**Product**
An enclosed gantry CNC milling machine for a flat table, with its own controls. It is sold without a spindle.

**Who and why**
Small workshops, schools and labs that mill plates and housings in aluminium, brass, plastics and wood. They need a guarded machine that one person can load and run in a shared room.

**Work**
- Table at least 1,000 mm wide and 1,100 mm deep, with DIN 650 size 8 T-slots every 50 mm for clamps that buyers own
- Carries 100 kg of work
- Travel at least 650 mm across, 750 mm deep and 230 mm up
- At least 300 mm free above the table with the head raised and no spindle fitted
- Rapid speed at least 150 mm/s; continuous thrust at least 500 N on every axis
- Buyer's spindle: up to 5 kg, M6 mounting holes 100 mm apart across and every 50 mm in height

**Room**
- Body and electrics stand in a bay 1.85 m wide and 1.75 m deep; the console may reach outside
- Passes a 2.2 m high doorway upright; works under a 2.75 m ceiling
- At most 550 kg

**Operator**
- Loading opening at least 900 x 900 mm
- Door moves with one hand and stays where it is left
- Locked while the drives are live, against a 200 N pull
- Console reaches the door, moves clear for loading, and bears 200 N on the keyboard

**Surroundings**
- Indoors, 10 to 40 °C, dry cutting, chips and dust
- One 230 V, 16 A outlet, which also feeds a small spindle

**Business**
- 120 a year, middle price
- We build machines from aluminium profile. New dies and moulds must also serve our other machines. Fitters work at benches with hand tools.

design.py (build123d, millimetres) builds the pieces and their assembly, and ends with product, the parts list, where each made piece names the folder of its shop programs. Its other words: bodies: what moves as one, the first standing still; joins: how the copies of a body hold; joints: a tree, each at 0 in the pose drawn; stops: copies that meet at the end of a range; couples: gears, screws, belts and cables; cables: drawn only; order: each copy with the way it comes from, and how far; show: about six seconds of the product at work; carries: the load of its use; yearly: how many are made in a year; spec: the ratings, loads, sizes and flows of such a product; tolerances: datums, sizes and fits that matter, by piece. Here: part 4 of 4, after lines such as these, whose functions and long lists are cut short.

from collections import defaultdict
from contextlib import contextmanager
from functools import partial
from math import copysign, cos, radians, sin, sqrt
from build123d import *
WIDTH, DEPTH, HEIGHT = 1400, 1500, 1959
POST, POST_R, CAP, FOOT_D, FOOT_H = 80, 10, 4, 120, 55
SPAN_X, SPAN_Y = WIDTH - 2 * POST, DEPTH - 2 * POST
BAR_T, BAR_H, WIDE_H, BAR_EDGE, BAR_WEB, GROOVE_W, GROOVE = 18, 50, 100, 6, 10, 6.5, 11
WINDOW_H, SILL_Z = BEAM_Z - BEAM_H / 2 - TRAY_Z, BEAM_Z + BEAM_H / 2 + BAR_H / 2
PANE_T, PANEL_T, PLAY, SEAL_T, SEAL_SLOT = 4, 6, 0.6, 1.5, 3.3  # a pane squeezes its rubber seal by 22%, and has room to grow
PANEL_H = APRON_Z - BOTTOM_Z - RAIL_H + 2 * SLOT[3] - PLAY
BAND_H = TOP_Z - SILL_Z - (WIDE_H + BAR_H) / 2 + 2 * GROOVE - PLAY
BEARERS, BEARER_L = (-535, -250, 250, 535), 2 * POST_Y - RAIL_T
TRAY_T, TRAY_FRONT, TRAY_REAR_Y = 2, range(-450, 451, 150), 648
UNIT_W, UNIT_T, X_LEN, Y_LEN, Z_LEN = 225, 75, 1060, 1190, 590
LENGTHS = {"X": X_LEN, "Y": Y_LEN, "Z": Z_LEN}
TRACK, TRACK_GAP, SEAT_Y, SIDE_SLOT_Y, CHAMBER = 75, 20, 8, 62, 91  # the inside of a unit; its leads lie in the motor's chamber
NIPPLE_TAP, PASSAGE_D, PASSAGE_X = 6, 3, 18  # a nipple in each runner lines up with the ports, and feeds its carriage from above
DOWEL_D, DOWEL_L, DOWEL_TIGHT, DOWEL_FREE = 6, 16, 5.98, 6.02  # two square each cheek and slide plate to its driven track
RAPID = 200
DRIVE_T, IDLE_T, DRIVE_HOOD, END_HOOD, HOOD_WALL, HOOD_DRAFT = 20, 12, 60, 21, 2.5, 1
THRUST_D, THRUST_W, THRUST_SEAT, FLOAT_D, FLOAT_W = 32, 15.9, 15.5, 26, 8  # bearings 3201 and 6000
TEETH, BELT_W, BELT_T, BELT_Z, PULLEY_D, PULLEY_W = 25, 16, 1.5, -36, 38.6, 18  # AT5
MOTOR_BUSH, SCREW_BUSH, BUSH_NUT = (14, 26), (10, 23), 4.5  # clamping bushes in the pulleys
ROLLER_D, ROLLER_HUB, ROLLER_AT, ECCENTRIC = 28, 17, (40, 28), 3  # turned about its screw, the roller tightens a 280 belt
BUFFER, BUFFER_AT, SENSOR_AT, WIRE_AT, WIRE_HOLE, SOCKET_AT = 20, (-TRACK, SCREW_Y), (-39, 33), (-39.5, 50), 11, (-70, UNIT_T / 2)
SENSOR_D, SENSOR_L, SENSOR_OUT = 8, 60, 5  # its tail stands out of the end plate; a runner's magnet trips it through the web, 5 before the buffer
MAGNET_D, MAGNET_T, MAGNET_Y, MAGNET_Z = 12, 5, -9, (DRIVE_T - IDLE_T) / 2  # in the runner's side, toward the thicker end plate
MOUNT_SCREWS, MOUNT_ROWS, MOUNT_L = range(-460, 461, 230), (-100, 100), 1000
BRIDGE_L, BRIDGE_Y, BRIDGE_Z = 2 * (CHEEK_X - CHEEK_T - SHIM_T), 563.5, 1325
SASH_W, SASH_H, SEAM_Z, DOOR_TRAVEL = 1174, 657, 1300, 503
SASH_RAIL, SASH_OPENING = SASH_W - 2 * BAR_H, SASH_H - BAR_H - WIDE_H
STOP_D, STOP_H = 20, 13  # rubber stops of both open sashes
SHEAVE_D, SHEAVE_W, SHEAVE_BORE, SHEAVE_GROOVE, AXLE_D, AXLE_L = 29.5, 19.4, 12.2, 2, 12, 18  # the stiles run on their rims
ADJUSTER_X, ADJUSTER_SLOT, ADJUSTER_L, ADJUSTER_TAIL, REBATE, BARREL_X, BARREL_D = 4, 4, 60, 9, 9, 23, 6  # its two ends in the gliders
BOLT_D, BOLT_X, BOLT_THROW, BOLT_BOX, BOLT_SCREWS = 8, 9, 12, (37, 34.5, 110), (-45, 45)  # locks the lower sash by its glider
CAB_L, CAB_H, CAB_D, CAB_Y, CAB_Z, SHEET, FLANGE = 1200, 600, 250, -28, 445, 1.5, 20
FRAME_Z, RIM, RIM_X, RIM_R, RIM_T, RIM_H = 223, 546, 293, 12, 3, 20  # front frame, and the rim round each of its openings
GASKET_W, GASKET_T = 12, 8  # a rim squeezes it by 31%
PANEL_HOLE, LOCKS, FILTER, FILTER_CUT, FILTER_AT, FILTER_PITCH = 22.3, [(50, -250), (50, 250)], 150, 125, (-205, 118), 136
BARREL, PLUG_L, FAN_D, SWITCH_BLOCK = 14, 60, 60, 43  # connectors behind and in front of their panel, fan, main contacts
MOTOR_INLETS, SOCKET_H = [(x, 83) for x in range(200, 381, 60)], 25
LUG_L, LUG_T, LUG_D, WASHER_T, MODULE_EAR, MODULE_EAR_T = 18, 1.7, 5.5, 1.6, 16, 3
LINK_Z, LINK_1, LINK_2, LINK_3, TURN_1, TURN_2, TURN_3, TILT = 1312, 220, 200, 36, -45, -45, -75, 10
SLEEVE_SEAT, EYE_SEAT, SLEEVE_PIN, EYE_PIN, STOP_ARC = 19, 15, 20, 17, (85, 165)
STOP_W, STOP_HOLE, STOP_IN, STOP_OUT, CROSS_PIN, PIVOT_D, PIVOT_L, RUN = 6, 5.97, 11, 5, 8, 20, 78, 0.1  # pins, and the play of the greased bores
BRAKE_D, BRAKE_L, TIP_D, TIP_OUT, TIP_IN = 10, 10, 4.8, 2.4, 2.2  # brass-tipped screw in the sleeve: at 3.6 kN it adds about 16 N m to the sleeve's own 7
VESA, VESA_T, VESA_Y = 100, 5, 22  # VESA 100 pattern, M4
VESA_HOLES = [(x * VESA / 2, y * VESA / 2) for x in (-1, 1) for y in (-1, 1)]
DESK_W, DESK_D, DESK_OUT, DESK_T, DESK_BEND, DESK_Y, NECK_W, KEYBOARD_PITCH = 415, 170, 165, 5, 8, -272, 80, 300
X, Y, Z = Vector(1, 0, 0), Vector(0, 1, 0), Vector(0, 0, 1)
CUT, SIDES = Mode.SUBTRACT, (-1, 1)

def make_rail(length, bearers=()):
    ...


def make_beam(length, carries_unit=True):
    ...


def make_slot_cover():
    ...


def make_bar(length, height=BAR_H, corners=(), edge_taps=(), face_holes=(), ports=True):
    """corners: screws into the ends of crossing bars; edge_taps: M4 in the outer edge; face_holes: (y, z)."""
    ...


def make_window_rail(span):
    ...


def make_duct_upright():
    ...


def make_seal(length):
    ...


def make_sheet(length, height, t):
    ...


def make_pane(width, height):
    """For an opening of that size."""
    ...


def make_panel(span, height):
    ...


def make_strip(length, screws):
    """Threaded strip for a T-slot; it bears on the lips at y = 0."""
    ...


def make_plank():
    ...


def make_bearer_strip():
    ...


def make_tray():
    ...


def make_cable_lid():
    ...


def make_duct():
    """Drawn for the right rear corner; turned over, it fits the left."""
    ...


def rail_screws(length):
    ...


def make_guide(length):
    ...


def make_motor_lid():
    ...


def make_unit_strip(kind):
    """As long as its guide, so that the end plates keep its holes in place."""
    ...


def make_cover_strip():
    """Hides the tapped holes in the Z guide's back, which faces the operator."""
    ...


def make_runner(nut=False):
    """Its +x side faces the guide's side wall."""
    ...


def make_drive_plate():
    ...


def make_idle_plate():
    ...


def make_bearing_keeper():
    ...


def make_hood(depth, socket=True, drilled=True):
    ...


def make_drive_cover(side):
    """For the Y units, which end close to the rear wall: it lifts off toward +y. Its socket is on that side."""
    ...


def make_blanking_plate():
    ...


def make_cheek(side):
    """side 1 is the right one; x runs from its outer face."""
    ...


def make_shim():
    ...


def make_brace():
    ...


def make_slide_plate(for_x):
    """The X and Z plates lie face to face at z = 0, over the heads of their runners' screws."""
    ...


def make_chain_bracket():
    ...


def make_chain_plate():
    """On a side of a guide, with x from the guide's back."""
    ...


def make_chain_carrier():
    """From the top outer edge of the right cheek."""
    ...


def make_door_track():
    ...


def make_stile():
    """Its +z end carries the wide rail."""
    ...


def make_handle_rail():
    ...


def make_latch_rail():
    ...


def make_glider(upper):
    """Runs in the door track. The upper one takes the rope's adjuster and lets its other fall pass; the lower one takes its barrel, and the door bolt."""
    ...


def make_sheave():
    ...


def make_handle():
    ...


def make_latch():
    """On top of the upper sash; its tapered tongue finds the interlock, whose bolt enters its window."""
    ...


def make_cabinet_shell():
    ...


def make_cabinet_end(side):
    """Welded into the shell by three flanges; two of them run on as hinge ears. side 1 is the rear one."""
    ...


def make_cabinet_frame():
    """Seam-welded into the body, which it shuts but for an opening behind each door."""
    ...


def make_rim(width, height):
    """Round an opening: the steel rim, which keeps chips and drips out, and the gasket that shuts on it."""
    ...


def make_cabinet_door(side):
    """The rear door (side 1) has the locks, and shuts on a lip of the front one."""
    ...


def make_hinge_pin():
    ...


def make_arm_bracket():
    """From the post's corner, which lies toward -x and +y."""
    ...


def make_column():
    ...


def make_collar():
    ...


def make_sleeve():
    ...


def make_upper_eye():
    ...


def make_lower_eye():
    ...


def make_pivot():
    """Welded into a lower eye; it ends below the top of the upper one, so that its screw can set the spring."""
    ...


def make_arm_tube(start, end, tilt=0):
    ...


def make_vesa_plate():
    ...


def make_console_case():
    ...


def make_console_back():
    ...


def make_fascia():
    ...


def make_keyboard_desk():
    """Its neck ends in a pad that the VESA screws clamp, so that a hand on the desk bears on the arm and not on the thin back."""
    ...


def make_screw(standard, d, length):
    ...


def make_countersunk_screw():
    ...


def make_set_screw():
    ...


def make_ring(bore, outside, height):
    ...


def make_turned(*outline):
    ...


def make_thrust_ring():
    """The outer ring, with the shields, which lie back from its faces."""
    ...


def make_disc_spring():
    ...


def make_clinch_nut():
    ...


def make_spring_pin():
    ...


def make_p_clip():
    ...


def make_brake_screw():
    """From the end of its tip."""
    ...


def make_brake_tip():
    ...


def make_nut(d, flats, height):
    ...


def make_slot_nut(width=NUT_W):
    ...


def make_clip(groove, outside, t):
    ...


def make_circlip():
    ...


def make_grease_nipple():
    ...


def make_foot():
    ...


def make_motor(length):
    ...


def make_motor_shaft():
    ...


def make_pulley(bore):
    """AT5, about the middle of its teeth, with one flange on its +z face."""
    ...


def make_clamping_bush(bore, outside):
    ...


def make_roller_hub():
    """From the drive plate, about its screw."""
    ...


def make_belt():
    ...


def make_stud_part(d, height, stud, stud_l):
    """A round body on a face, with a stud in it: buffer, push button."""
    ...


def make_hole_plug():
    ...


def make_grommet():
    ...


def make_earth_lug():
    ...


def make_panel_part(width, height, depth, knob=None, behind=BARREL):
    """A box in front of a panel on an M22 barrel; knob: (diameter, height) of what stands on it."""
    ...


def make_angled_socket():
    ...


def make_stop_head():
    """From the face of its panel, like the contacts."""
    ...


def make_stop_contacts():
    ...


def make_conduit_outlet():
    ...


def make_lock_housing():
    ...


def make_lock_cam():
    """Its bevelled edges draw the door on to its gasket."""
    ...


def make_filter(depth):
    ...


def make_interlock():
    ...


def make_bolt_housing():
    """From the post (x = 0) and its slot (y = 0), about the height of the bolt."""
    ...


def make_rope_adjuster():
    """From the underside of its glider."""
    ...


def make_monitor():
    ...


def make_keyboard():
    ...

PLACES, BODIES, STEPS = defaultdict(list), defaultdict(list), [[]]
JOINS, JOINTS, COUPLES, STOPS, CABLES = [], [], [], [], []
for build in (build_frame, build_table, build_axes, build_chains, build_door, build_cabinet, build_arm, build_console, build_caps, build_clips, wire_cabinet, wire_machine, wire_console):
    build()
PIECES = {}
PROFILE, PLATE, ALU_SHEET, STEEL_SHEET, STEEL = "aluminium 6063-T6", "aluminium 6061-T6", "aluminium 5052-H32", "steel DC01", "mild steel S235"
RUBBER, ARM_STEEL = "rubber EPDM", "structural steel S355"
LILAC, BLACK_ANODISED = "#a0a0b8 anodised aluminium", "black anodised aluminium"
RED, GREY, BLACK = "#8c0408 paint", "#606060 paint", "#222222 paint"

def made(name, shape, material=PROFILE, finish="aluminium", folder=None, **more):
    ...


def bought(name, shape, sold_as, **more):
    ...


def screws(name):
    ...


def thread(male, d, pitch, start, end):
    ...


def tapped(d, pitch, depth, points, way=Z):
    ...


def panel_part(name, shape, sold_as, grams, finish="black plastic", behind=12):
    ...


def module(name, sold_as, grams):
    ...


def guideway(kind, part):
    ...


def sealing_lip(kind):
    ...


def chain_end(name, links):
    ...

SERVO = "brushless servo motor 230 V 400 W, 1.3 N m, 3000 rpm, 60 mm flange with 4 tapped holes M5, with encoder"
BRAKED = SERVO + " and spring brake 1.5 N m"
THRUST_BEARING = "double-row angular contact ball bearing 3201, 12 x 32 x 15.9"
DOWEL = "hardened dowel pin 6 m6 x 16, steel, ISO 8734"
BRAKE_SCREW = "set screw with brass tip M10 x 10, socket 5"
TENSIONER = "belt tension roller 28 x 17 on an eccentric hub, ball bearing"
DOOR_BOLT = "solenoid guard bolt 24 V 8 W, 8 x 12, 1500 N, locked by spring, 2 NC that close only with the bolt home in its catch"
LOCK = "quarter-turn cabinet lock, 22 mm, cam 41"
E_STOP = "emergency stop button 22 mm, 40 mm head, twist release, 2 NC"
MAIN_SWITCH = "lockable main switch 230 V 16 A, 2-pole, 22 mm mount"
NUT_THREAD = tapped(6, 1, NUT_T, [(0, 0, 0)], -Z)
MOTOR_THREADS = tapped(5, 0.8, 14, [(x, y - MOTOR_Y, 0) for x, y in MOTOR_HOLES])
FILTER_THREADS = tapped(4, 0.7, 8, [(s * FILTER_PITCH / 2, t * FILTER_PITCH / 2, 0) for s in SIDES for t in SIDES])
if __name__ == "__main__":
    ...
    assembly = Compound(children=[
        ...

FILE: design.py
        *made("Bearer", make_rail(BEARER_L)),  # Bearer
        *made("End beam", make_beam(SPAN_X, False)),  # End beam
        *made("Side beam", make_beam(SPAN_Y)),  # Side beam

        *made("Slot cover", make_slot_cover(), "PVC", "black plastic", flexible=True),  # Slot cover
        *made("End sill", make_bar(SPAN_X)),  # End sill
        *made("Side sill", make_bar(SPAN_Y)),  # Side sill
        *made("End top rail", make_bar(SPAN_X, WIDE_H)),  # End top rail
        *made("Side top rail", make_bar(SPAN_Y, WIDE_H)),  # Side top rail
        *made("End window rail", make_window_rail(SPAN_X)),  # End window rail
        *made("Side window rail", make_window_rail(SPAN_Y)),  # Side window rail
        *made("Window upright", make_bar(WINDOW_H - 2 * BAR_H)),  # Window upright
        *made("Duct upright", make_duct_upright()),  # Duct upright
        *made("End seal", make_seal(SPAN_X - 2 * BAR_H), RUBBER, "grey rubber"),  # End seal
        *made("Side seal", make_seal(SPAN_Y - 2 * BAR_H), RUBBER, "grey rubber"),  # Side seal
        *made("Upright seal", make_seal(WINDOW_H - 2 * BAR_H - 2 * SEAL_T), RUBBER, "grey rubber"),  # Upright seal
        *made("Sash seal", make_seal(SASH_RAIL), RUBBER, "black rubber"),  # Sash seal
        *made("Stile seal", make_seal(SASH_OPENING - 2 * SEAL_T), RUBBER, "black rubber"),  # Stile seal
        *made("End pane", make_pane(SPAN_X - 2 * BAR_H, WINDOW_H - 2 * BAR_H), "PC", "clear"),  # End pane
        *made("Side pane", make_pane(SPAN_Y - 2 * BAR_H, WINDOW_H - 2 * BAR_H), "PC", "clear"),  # Side pane
        *made("End panel", make_panel(SPAN_X, PANEL_H), "phenolic laminate", "#8c0408 plastic"),  # End panel
        *made("Side panel", make_panel(SPAN_Y, PANEL_H), "phenolic laminate", "#8c0408 plastic"),  # Side panel
        *made("End band", make_panel(SPAN_X, BAND_H), "phenolic laminate", "#8c0408 plastic"),  # End band
        *made("Side band", make_panel(SPAN_Y, BAND_H), "phenolic laminate", "#8c0408 plastic"),  # Side band
        *made("Bearer strip", make_bearer_strip(), STEEL, "zinc steel"),  # Bearer strip
        *made("Tray strip", make_strip(MOUNT_L, TRAY_FRONT), STEEL, "zinc steel"),  # Tray strip
        *made("X strip", make_unit_strip("X"), STEEL, "zinc steel"),  # X strip
        *made("Y strip", make_unit_strip("Y"), STEEL, "zinc steel"),  # Y strip
        *made("Z strip", make_unit_strip("Z"), STEEL, "zinc steel"),  # Z strip
        *made("Plank", make_plank()),  # Plank
        *made("Tray", make_tray(), ALU_SHEET),  # Tray
        *made("Cable lid", make_cable_lid(), ALU_SHEET, LILAC),  # Cable lid
        *made("Duct", make_duct(), ALU_SHEET, LILAC),  # Duct
        *made("X guide", make_guide(X_LEN)),  # X guide
        *made("Y guide", make_guide(Y_LEN)),  # Y guide
        *made("Z guide", make_guide(Z_LEN)),  # Z guide
        *made("Motor lid", make_motor_lid(), ALU_SHEET),  # Motor lid
        *made("Cover strip", make_cover_strip(), finish=BLACK_ANODISED),  # Cover strip
        *made("Runner", make_runner()),  # Runner
        *made("Nut runner", make_runner(nut=True)),  # Nut runner
        *made("Drive plate", make_drive_plate(), PLATE, BLACK_ANODISED, threads=tapped(SENSOR_D, 1, DRIVE_T, [SENSOR_AT])),  # Drive plate
        *made("Idle plate", make_idle_plate(), PLATE, BLACK_ANODISED, threads=tapped(SENSOR_D, 1, IDLE_T, [SENSOR_AT])),  # Idle plate
        *made("Bearing keeper", make_bearing_keeper(), STEEL, "zinc steel"),  # Bearing keeper
        *made("Drive hood", make_hood(DRIVE_HOOD), "ABS", "#282828 plastic"),  # Drive hood
        *made("Left drive cover", make_drive_cover(-1), STEEL_SHEET, "#b4b4c8 paint"),  # Left drive cover
        *made("Right drive cover", make_drive_cover(1), STEEL_SHEET, "#b4b4c8 paint"),  # Right drive cover
        *made("End hood", make_hood(END_HOOD, socket=False), "ABS", "#282828 plastic"),  # End hood
        *made("Blanking plate", make_blanking_plate(), "stainless steel 304", "stainless steel"),  # Blanking plate
        *made("Bridge beam", make_beam(BRIDGE_L)),  # Bridge beam
        *made("Shim", make_shim(), "stainless steel 304", "stainless steel"),  # Shim
        *made("Left cheek", make_cheek(-1), PLATE),  # Left cheek
        *made("Right cheek", make_cheek(1), PLATE),  # Right cheek
        *made("Brace", make_brace(), PLATE),  # Brace
        *made("X slide plate", make_slide_plate(True), PLATE, BLACK_ANODISED),  # X slide plate
        *made("Z slide plate", make_slide_plate(False), PLATE, BLACK_ANODISED),  # Z slide plate
        *made("Chain bracket", make_chain_bracket(), STEEL_SHEET, "#383838 paint"),  # Chain bracket
        *made("Chain plate", make_chain_plate(), STEEL, "zinc steel"),  # Chain plate
        *made("Chain carrier", make_chain_carrier(), STEEL, "zinc steel"),  # Chain carrier
        *made("Door track", make_door_track(), finish=RED),  # Door track
        *made("Stile", make_stile()),  # Stile
        *made("Meeting rail", make_bar(SASH_RAIL)),  # Meeting rail
        *made("Handle rail", make_handle_rail()),  # Handle rail
        *made("Sash foot rail", make_bar(SASH_RAIL, WIDE_H)),  # Sash foot rail
        *made("Latch rail", make_latch_rail()),  # Latch rail
        *made("Sash pane", make_pane(SASH_RAIL, SASH_OPENING), "PC", "clear"),  # Sash pane
        *made("Upper glider", make_glider(True), "acetal (POM)", "black plastic"),  # Upper glider
        *made("Lower glider", make_glider(False), "acetal (POM)", "black plastic"),  # Lower glider
        *made("Sheave", make_sheave(), "acetal (POM)", "black plastic"),  # Sheave
        *made("Handle", make_handle(), STEEL, BLACK),  # Handle
        *made("Latch", make_latch(), STEEL, "zinc steel"),  # Latch
        *made("Cabinet shell", make_cabinet_shell(), STEEL_SHEET, GREY),  # Cabinet shell
        *made("Cabinet front end", make_cabinet_end(-1), STEEL_SHEET, GREY),  # Cabinet front end
        *made("Cabinet rear end", make_cabinet_end(1), STEEL_SHEET, GREY),  # Cabinet rear end
        *made("Cabinet frame", make_cabinet_frame(), STEEL_SHEET, GREY),  # Cabinet frame
        *made("Cabinet rim", make_rim(RIM_T, RIM_H), STEEL, GREY),  # Cabinet rim
        *made("Cabinet front door", make_cabinet_door(-1), STEEL_SHEET, GREY),  # Cabinet front door
        *made("Cabinet rear door", make_cabinet_door(1), STEEL_SHEET, GREY),  # Cabinet rear door
        *made("Hinge pin", make_hinge_pin(), "stainless steel 303", "stainless steel"),  # Hinge pin
        *made("Arm bracket", make_arm_bracket(), PLATE),  # Arm bracket
        *made("Column", make_column(), "stainless steel 303", "stainless steel"),  # Column
        *made("Collar", make_collar(), ARM_STEEL, "blackened steel"),  # Collar
        *made("Sleeve", make_sleeve(), ARM_STEEL, BLACK),  # Sleeve
        *made("Lower eye", make_lower_eye(), ARM_STEEL, BLACK),  # Lower eye
        *made("Upper eye", make_upper_eye(), ARM_STEEL, BLACK),  # Upper eye

        *made("Pivot", make_pivot(), ARM_STEEL, BLACK),  # Pivot
        *made("First tube", make_arm_tube(SLEEVE_SEAT, LINK_1 - EYE_SEAT), ARM_STEEL, GREY),  # First tube
        *made("Second tube", make_arm_tube(EYE_SEAT, LINK_2 - EYE_SEAT), ARM_STEEL, GREY),  # Second tube
        *made("Stub tube", make_arm_tube(EYE_SEAT, LINK_3, TILT), ARM_STEEL, BLACK),  # Stub tube
        *made("VESA plate", make_vesa_plate(), ARM_STEEL, "#383838 paint"),  # VESA plate
        *made("Console case", make_console_case(), STEEL_SHEET, RED),  # Console case
        *made("Console back", make_console_back(), STEEL_SHEET, RED),  # Console back
        *made("Fascia", make_fascia(), ALU_SHEET),  # Fascia
        *made("Keyboard desk", make_keyboard_desk(), ARM_STEEL, RED),  # Keyboard desk
        *guideway("X", "rail"),  # X rail
        *guideway("Y", "rail"),  # Y rail
        *guideway("Z", "rail"),  # Z rail
        *guideway("X", "carriage"),  # X carriage
        *guideway("Y", "carriage"),  # Y carriage
        *guideway("Z", "carriage"),  # Z carriage
        *guideway("X", "ball screw"),  # X ball screw
        *guideway("Y", "ball screw"),  # Y ball screw
        *guideway("Z", "ball screw"),  # Z ball screw
        *guideway("X", "ball nut"),  # X ball nut
        *guideway("Y", "ball nut"),  # Y ball nut
        *guideway("Z", "ball nut"),  # Z ball nut
        *sealing_lip("X"),  # X sealing lip
        *sealing_lip("Y"),  # Y sealing lip
        *sealing_lip("Z"),  # Z sealing lip
        *bought("Motor", make_motor(115), SERVO, material="aluminium", finish=BLACK, grams=1100, threads=MOTOR_THREADS),  # Motor
        *bought("Motor shaft", make_motor_shaft(), SERVO, material="steel", finish="bright steel", grams=95),  # Motor shaft
        *bought("Brake motor", make_motor(150), BRAKED, material="aluminium", finish=BLACK, grams=1500, threads=MOTOR_THREADS),  # Brake motor
        *bought("Brake motor shaft", make_motor_shaft(), BRAKED, material="steel", finish="bright steel", grams=95),  # Brake motor shaft
        *bought("Motor pulley", make_pulley(MOTOR_BUSH[1]), "timing pulley AT5, 25 teeth, one flange, bore 26", material="aluminium", finish="aluminium", grams=30),  # Motor pulley
        *bought("Screw pulley", make_pulley(SCREW_BUSH[1]), "timing pulley AT5, 25 teeth, one flange, bore 23", material="aluminium", finish="aluminium", grams=35),  # Screw pulley
        *bought("Motor bush", make_clamping_bush(*MOTOR_BUSH), "keyless shaft clamp bush with nut, 14 x 26, 40 N m", material="steel", finish="bright steel", grams=60),  # Motor bush
        *bought("Screw bush", make_clamping_bush(*SCREW_BUSH), "keyless shaft clamp bush with nut, 10 x 23, 25 N m", material="steel", finish="bright steel", grams=55),  # Screw bush
        *bought("Roller hub", make_roller_hub(), TENSIONER, material="steel", finish="zinc steel", grams=32),  # Roller hub
        *bought("Roller", make_ring(ROLLER_HUB + 0.1, ROLLER_D, PULLEY_W - 1), TENSIONER, material="steel", finish="bright steel", grams=45),  # Roller
        *bought("Belt", make_belt(), "timing belt AT5, 16 wide, endless, 280 long, 56 teeth", material="rubber", finish="black rubber", grams=15),  # Belt
        *chain_end("X chain fixed end", 36),  # X chain fixed end
        *chain_end("X chain moving end", 36),  # X chain moving end
        *chain_end("Y chain fixed end", 28),  # Y chain fixed end
        *chain_end("Y chain moving end", 28),  # Y chain moving end
        *bought("Thrust bearing inner ring", make_ring(12, 18, THRUST_W), THRUST_BEARING, material="bearing steel", finish="ground steel", grams=18),  # Thrust bearing inner ring
        *bought("Thrust bearing outer ring", make_thrust_ring(), THRUST_BEARING, material="bearing steel", finish="ground steel", grams=40),  # Thrust bearing outer ring
        *bought("Floating bearing inner ring", make_ring(10, 15.1, FLOAT_W), "BEARING 6000"),  # Floating bearing inner ring
        *bought("Floating bearing outer ring", make_ring(15.7, FLOAT_D, FLOAT_W), "BEARING 6000"),  # Floating bearing outer ring
        *bought("Bearing locknut, thread lock", make_nut(12, 18, 6), "ISO4035 M12x1"),  # Bearing locknut, thread lock
        *bought("Buffer", make_stud_part(40, BUFFER, 8, 23), "rubber-metal buffer 40 x 20, one stud M8", material="rubber", finish="black rubber", grams=55, threads=[thread(True, 8, 1.25, (0, 0, 0), (0, 0, -23))]),  # Buffer
        *bought("Door stop", make_ring(6.4, STOP_D, STOP_H), "rubber-metal bush 20 x 13, steel core, bore 6.4", material="rubber", finish="black rubber", grams=9),  # Door stop
        *bought("Limit switch", make_ring(0, SENSOR_D, SENSOR_L), "magnetic proximity switch M8 x 1, 60 long, 24 V, 3 mT", material="stainless steel", finish="stainless steel", grams=18, threads=[thread(True, SENSOR_D, 1, (0, 0, 0), (0, 0, SENSOR_L - 15))]),  # Limit switch
        *bought("Switch locknut", make_nut(SENSOR_D, 13, 4), "thin panel nut M8x1, hexagon 13, 4 thick, brass", material="brass", finish="nickel", grams=3, threads=tapped(SENSOR_D, 1, 4, [(0, 0, 0)])),  # Switch locknut
        *bought("Magnet", make_ring(0, MAGNET_D, MAGNET_T), "MAGNET 12x5"),  # Magnet
        *bought("Grease nipple", make_grease_nipple(), "funnel grease nipple M6 x 1, hexagon 7", material="steel", finish="zinc steel", grams=2, threads=[thread(True, 6, 1, (0, 0, 0), (0, 0, 1 - NIPPLE_TAP))]),  # Grease nipple
        *bought("Dowel", make_ring(0, DOWEL_D, DOWEL_L), DOWEL, material="hardened steel, 60 HRC", finish="ground steel", grams=3.5),  # Dowel
        *bought("Hole plug", make_hole_plug(), "hole plug 10 mm, flat head 13, panel 0.8 to 3.2", material="PA6", finish="black plastic", grams=0.5),  # Hole plug
        *bought("Grommet", make_grommet(), "rubber grommet for a 40 mm hole, 40 x 32, 2 mm panel", material="rubber", finish="black rubber", grams=7, flexible=True),  # Grommet
        *bought("Clinch nut", make_clinch_nut(), "CLINCH M4"),  # Clinch nut
        *bought("Earth stud", make_ring(0, 6, 12), "STUD M6x12"),  # Earth stud
        *bought("Weld stud", make_turned((0, 0), (3.75, 0), (3.75, 1), (3, 1), (3, 12), (0, 12)), "weld stud M6 x 12, ISO 13918 PT, steel 4.8, copper plated", material="mild steel", finish="copper", grams=2.5, threads=[thread(True, 6, 1, (0, 0, 2), (0, 0, 12))]),  # Weld stud
        *bought("Door gasket", make_rim(GASKET_W, GASKET_T), "self-adhesive EPDM foam seal 12 x 8, 2.2 m", material="foam", finish="black rubber", grams=30),  # Door gasket
        *bought("Earth lug", make_earth_lug(), "bare ring terminal 6 mm2, M6", material="copper", finish="tin", grams=2),  # Earth lug
        *bought("Lock washer", make_ring(6.1, 11.8, WASHER_T), "spring lock washer M6, DIN 127 B, 6.1 x 11.8 x 1.6", material="spring steel", finish="zinc steel", grams=0.9),  # Lock washer
        *bought("Foot", make_foot(), "levelling foot M12, base 120, 500 kg", material="PA6", finish="black plastic", grams=250, threads=[thread(True, 12, 1.75, (0, 0, 36), (0, 0, FOOT_H + 38))]),  # Foot
        *bought("Foot locknut", make_nut(12, 18, 10.8), "ISO4032 M12"),  # Foot locknut
        *bought("Interlock", make_interlock(), "solenoid door interlock 24 V, 2 NC", material="PA6", finish="#484848 plastic", grams=350),  # Interlock
        *bought("Door bolt housing", make_bolt_housing(), DOOR_BOLT, material="zinc", finish="#484848 paint", grams=400),  # Door bolt housing
        *bought("Door bolt", make_ring(0, BOLT_D, 31.5), DOOR_BOLT, material="stainless steel", finish="stainless steel", grams=12),  # Door bolt
        *bought("Rope adjuster", make_rope_adjuster(), "threaded terminal M3 x 60, swaged on 1.5 stainless wire rope 7 x 19", material="stainless steel", finish="stainless steel", grams=4, threads=[thread(True, 3, 0.5, (0, 0, -ADJUSTER_TAIL), (0, 0, 30))]),  # Rope adjuster
        *bought("Rope barrel", make_ring(0, BARREL_D, BARREL_D), "barrel nipple 6 x 6, swaged on 1.5 wire rope", material="stainless steel", finish="stainless steel", grams=1.3),  # Rope barrel
        *bought("Touchscreen", make_monitor(), "19 inch open-frame touch monitor 24 V 25 W with HDBaseT receiver and USB port, VESA 100", material="steel", finish="#44504f paint", grams=3500, threads=tapped(4, 0.7, 11, [(x, y + VESA_Y, SHEET) for x, y in VESA_HOLES])),  # Touchscreen
        *bought("Keyboard", make_keyboard(), "industrial USB keyboard 380 x 135", material="ABS", finish="#303436 plastic", grams=600, threads=tapped(4, 0.7, 9, [(s * KEYBOARD_PITCH / 2, 0, 0) for s in SIDES])),  # Keyboard
        *bought("Filter fan", make_filter(FAN_D), "filter fan 150 x 150, 24 V 6 W", material="ABS", finish="#b0ae9c plastic", grams=450, threads=FILTER_THREADS),  # Filter fan
        *bought("Outlet filter", make_filter(15), "outlet filter 150 x 150", material="ABS", finish="#b0ae9c plastic", grams=150, threads=FILTER_THREADS),  # Outlet filter
        *module("Servo amplifier", "servo amplifier 230 V 400 W, CANopen, with 24 V logic supply, brake output and limit inputs", 900),  # Servo amplifier
        *module("Control computer", "CNC control computer 24 V 40 W with CAN, inputs and outputs, 0 to 10 V and HDBaseT", 2500),  # Control computer
        *module("Power supply", "power supply 230 V to 24 V, 240 W, fused", 900),  # Power supply
        *module("Safety module", "safety relay and contactor module 24 V, 16 A, with a 6.3 A slow fuse for the spindle socket", 400),  # Safety module
        *module("Mains filter", "mains filter 230 V 16 A with circuit breaker", 400),  # Mains filter
        *module("Earth terminals", "earth terminal bar, 12 ways", 150),  # Earth terminals
        *panel_part("Main switch", make_panel_part(64, 64, 8, (40, 24)), MAIN_SWITCH, 50, "red plastic"),  # Main switch
        *bought("Main switch contacts", make_sheet(SWITCH_BLOCK, SWITCH_BLOCK, 30), MAIN_SWITCH, material="PA6", finish="black plastic", grams=70),  # Main switch contacts
        *panel_part("Service socket", make_panel_part(38, 42, 8, (26, 3)), "network socket with flap, 22 mm mount", 30),  # Service socket
        *panel_part("Console connector", make_panel_part(36, 50, PLUG_L), "screw-in connector with hood, 25 poles", 150),  # Console connector
        *panel_part("Display socket", make_panel_part(36, 36, PLUG_L), "screw-in RJ45 connector with hood, Cat 6", 60),  # Display socket
        *panel_part("Spindle control connector", make_panel_part(36, 50, PLUG_L), "screw-in connector with hood, 8 poles", 120),  # Spindle control connector
        *panel_part("Spindle socket", make_panel_part(36, 50, PLUG_L), "outlet connector 230 V 16 A with earth", 120),  # Spindle socket
        *panel_part("Interlock connector", make_panel_part(36, 50, PLUG_L), "screw-in connector with hood, 12 poles", 120),  # Interlock connector
        *panel_part("Mains inlet", make_panel_part(36, 50, PLUG_L), "mains inlet connector 230 V 16 A with earth", 120),  # Mains inlet
        *panel_part("Motor socket", make_panel_part(34, 34, 3, (26, SOCKET_H - 3)), "round motor and encoder connector M23", 60, "nickel"),  # Motor socket
        *panel_part("Angled socket", make_angled_socket(), "angled round motor and encoder connector M23", 90, "nickel"),  # Angled socket
        *panel_part("Conduit outlet", make_conduit_outlet(), "conduit elbow with corrugated tail", 90),  # Conduit outlet
        *panel_part("Push button", make_stud_part(27, 4, 22, 40), "lit push button 22 mm, 24 V, 1 NO", 35, "stainless steel"),  # Push button
        *panel_part("Key switch", make_stud_part(29, 9, 22, 42), "key switch 22 mm, 24 V, 2 positions", 55, "chrome"),  # Key switch
        *panel_part("Emergency stop", make_stud_part(29.5, 11, 22, 13), E_STOP, 20),  # Emergency stop
        *bought("Emergency stop head", make_stop_head(), E_STOP, material="PA6", finish="red plastic", grams=14),  # Emergency stop head
        *bought("Emergency stop contacts", make_stop_contacts(), E_STOP, material="PA6", finish="black plastic", grams=25),  # Emergency stop contacts
        *bought("Emergency stop disc", make_ring(PANEL_HOLE, 60, 1), "yellow legend disc 60 for a 22 mm button", material="PVC", finish="yellow plastic", grams=3),  # Emergency stop disc
        *panel_part("Lock housing", make_lock_housing(), LOCK, 35),  # Lock housing
        *bought("Lock cam", make_lock_cam(), LOCK, material="zinc", finish=BLACK, grams=45),  # Lock cam
        *bought("Panel nut", make_nut(22, 27, 3), "thin panel nut M22x1.5, hexagon 27, 3 thick, brass", material="brass", finish="nickel", grams=7, threads=tapped(22, 1.5, 3, [(0, 0, 0)])),  # Panel nut
        *bought("Slot nut", make_slot_nut(), "slot nut M6, 20 x 10 x 6", material="mild steel", finish="zinc steel", grams=8, threads=NUT_THREAD),  # Slot nut
        *bought("Earthing nut", make_slot_nut(), "slot nut M6, 20 x 10 x 6, with teeth that cut through anodising", material="mild steel", finish="zinc steel", grams=8, threads=NUT_THREAD),  # Earthing nut
        *bought("Post nut", make_slot_nut(17), "slot nut M6, 20 x 17 x 6", material="mild steel", finish="zinc steel", grams=14, threads=NUT_THREAD),  # Post nut
        *bought("P-clip", make_p_clip(), "rubber-lined P-clip for 20 mm, steel band 15 x 1, M6", material="steel", finish="zinc steel", grams=16),  # P-clip
        *bought("Sheave axle", make_ring(6.4, AXLE_D, AXLE_L), "steel spacer sleeve 12 x 6.4 x 18, bright", material="stainless steel", finish="stainless steel", grams=11),  # Sheave axle
        *bought("Brake screw, thread lock", make_brake_screw(), BRAKE_SCREW, material="steel, 45H", finish="black steel", grams=2.82, threads=[thread(True, BRAKE_D, 1.5, (0, 0, TIP_OUT), (0, 0, BRAKE_L))]),  # Brake screw, thread lock
        *bought("Brake screw tip", make_brake_tip(), BRAKE_SCREW, material="brass", finish="brass", grams=0.708),  # Brake screw tip
        *bought("Disc spring", make_disc_spring(), "disc spring DIN 2093 A 25, 2.05 high, pressed to 1.7", material="spring steel", finish="black steel", grams=4.4),  # Disc spring
        *bought("Stop pin", make_ring(0, STOP_W, STOP_IN + STOP_OUT), DOWEL, material="hardened steel, 60 HRC", finish="ground steel", grams=3.5),  # Stop pin
        *bought("Spring pin", make_spring_pin(), "slotted spring pin ISO 8752 8 x 50, heavy duty, 42.76 kN", material="spring steel", finish="black steel", grams=11),  # Spring pin
        *bought("Clip 5", make_clip(5, 11, 0.7), "DIN6799 5"),  # Clip 5
        *bought("Circlip 10", make_circlip(), "shaft circlip DIN 471 10 x 1, groove 9.6 x 1.1", material="spring steel", finish="black steel", grams=0.4, flexible=True),  # Circlip 10
        *bought("Washer M3", make_ring(3.2, 7, 0.5), "ISO7089 M3"),  # Washer M3
        *bought("Lock nut M3", make_nut(3, 5.5, 4), "ISO10511 M3"),  # Lock nut M3
        *bought("Lock nut M4", make_nut(4, 7, 5), "ISO10511 M4"),  # Lock nut M4
        *bought("Nut M6", make_nut(6, 10, 5.2), "ISO4032 M6"),  # Nut M6
        *bought("Countersunk screw M6x14", make_countersunk_screw(), "ISO10642 M6x14"),  # Countersunk screw M6x14
        *bought("Set screw M6x6, thread lock", make_set_screw(), "ISO4026 M6x6"),  # Set screw M6x6, thread lock
        *bought("Tapping screw", make_screw("TAPPING", 3.5, 9.5), "TAPPING 3.5x9.5"),  # Tapping screw
        *screws("Screw M4x16"),  # Screw M4x16
        *screws("Screw M4x20"),  # Screw M4x20
        *screws("Screw M4x30, thread lock"),  # Screw M4x30, thread lock
        *screws("Screw M4x50, nylon patch"),  # Screw M4x50, nylon patch
        *screws("Screw M5x16"),  # Screw M5x16
        *screws("Screw M5x20"),  # Screw M5x20
        *screws("Screw M5x40"),  # Screw M5x40
        *screws("Screw M6x16, thread lock"),  # Screw M6x16, thread lock
        *screws("Screw M6x18"),  # Screw M6x18
        *screws("Screw M6x20"),  # Screw M6x20
        *screws("Screw M6x25"),  # Screw M6x25
        *screws("Screw M6x35"),  # Screw M6x35
        *screws("Screw M6x40"),  # Screw M6x40
        *screws("Screw M6x45"),  # Screw M6x45
        *screws("Screw M12x20, thread lock"),  # Screw M12x20, thread lock
        *screws("Button screw M4x8, nylon patch"),  # Button screw M4x8, nylon patch
        *screws("Button screw M4x10, nylon patch"),  # Button screw M4x10, nylon patch
        *screws("Button screw M4x12, nylon patch"),  # Button screw M4x12, nylon patch
        *screws("Button screw M6x10, thread lock"),  # Button screw M6x10, thread lock
        *screws("Button screw M6x12"),  # Button screw M6x12
        *screws("Button screw M6x12, thread lock"),  # Button screw M6x12, thread lock
        *screws("Button screw M6x30"),  # Button screw M6x30
        *screws("Button screw M6x30, thread lock"),  # Button screw M6x30, thread lock
        *screws("Button screw M6x35"),  # Button screw M6x35
    ])

product = {
    "name": "Enclosed gantry CNC milling machine",
    "yearly": 120,
    "pieces": PIECES,
    "bodies": BODIES,
    "joins": JOINS,
    "joints": JOINTS,
    "couples": COUPLES,
    "stops": STOPS,
    "cables": CABLES,
    "order": STEPS[0],
    "show": [
        {"move": {"door bolt": BOLT_THROW}, "seconds": 0.2},
        {"move": {"lower sash": DOOR_TRAVEL}, "seconds": 0.9},
        {"move": {"lower sash": 0}, "seconds": 0.9},
        {"move": {"door bolt": 0}, "seconds": 0.2},
        {"move": {"x motor": 14400, "y motor": -14400}, "seconds": 400 / RAPID, "steady": True},
        {"move": {"z motor": 7200}, "seconds": 200 / RAPID, "steady": True},
        {"move": {"x motor": 19800, "y motor": -10800}, "seconds": 150 / RAPID, "steady": True},
        {"move": {"z motor": 0}, "seconds": 200 / RAPID, "steady": True},
    ],
    "carries": [{"on": ["Plank-2", "Plank-3", "Plank-4"], "newtons": 1000}],
    "tolerances": {
        f"{axis} guide": {"datums": [[-TRACK, SEAT_Y, 15]], "features": [
            *[{"at": [s * TRACK, SEAT_Y / 2, z], "d": 4, "position": 0.2} for s in SIDES for z in rail_screws(length)],
            {"at": [TRACK + 5, SEAT_Y, length / 2], "place": 0.05}, {"at": [0, 0, length / 2], "place": 0.05}]}
        for axis, length in LENGTHS.items()
    },
    "spec": {
        "volts": 230,
        "watts": 1900,
        "size": [None, None, HEIGHT],
        "grams": 450000,
        "mates": [["VESA plate-1", "VESA 100"]],
        # a ball screw takes force x lead / (2 pi x 0.9): 880 N mm for 500 N
        "work": [{"drive": f"{axis} motor", "by": "motor", "out": axis, "travel": stroke, "newtons": 500, "rated": 1300} for axis, stroke in zip("xyz", (650, 750, 230))],
        "loads": [{"on": "Z guide-1", "newtons": 500, "way": X}, {"on": "Keyboard desk-1", "newtons": 200, "way": -Z}],
    },
}
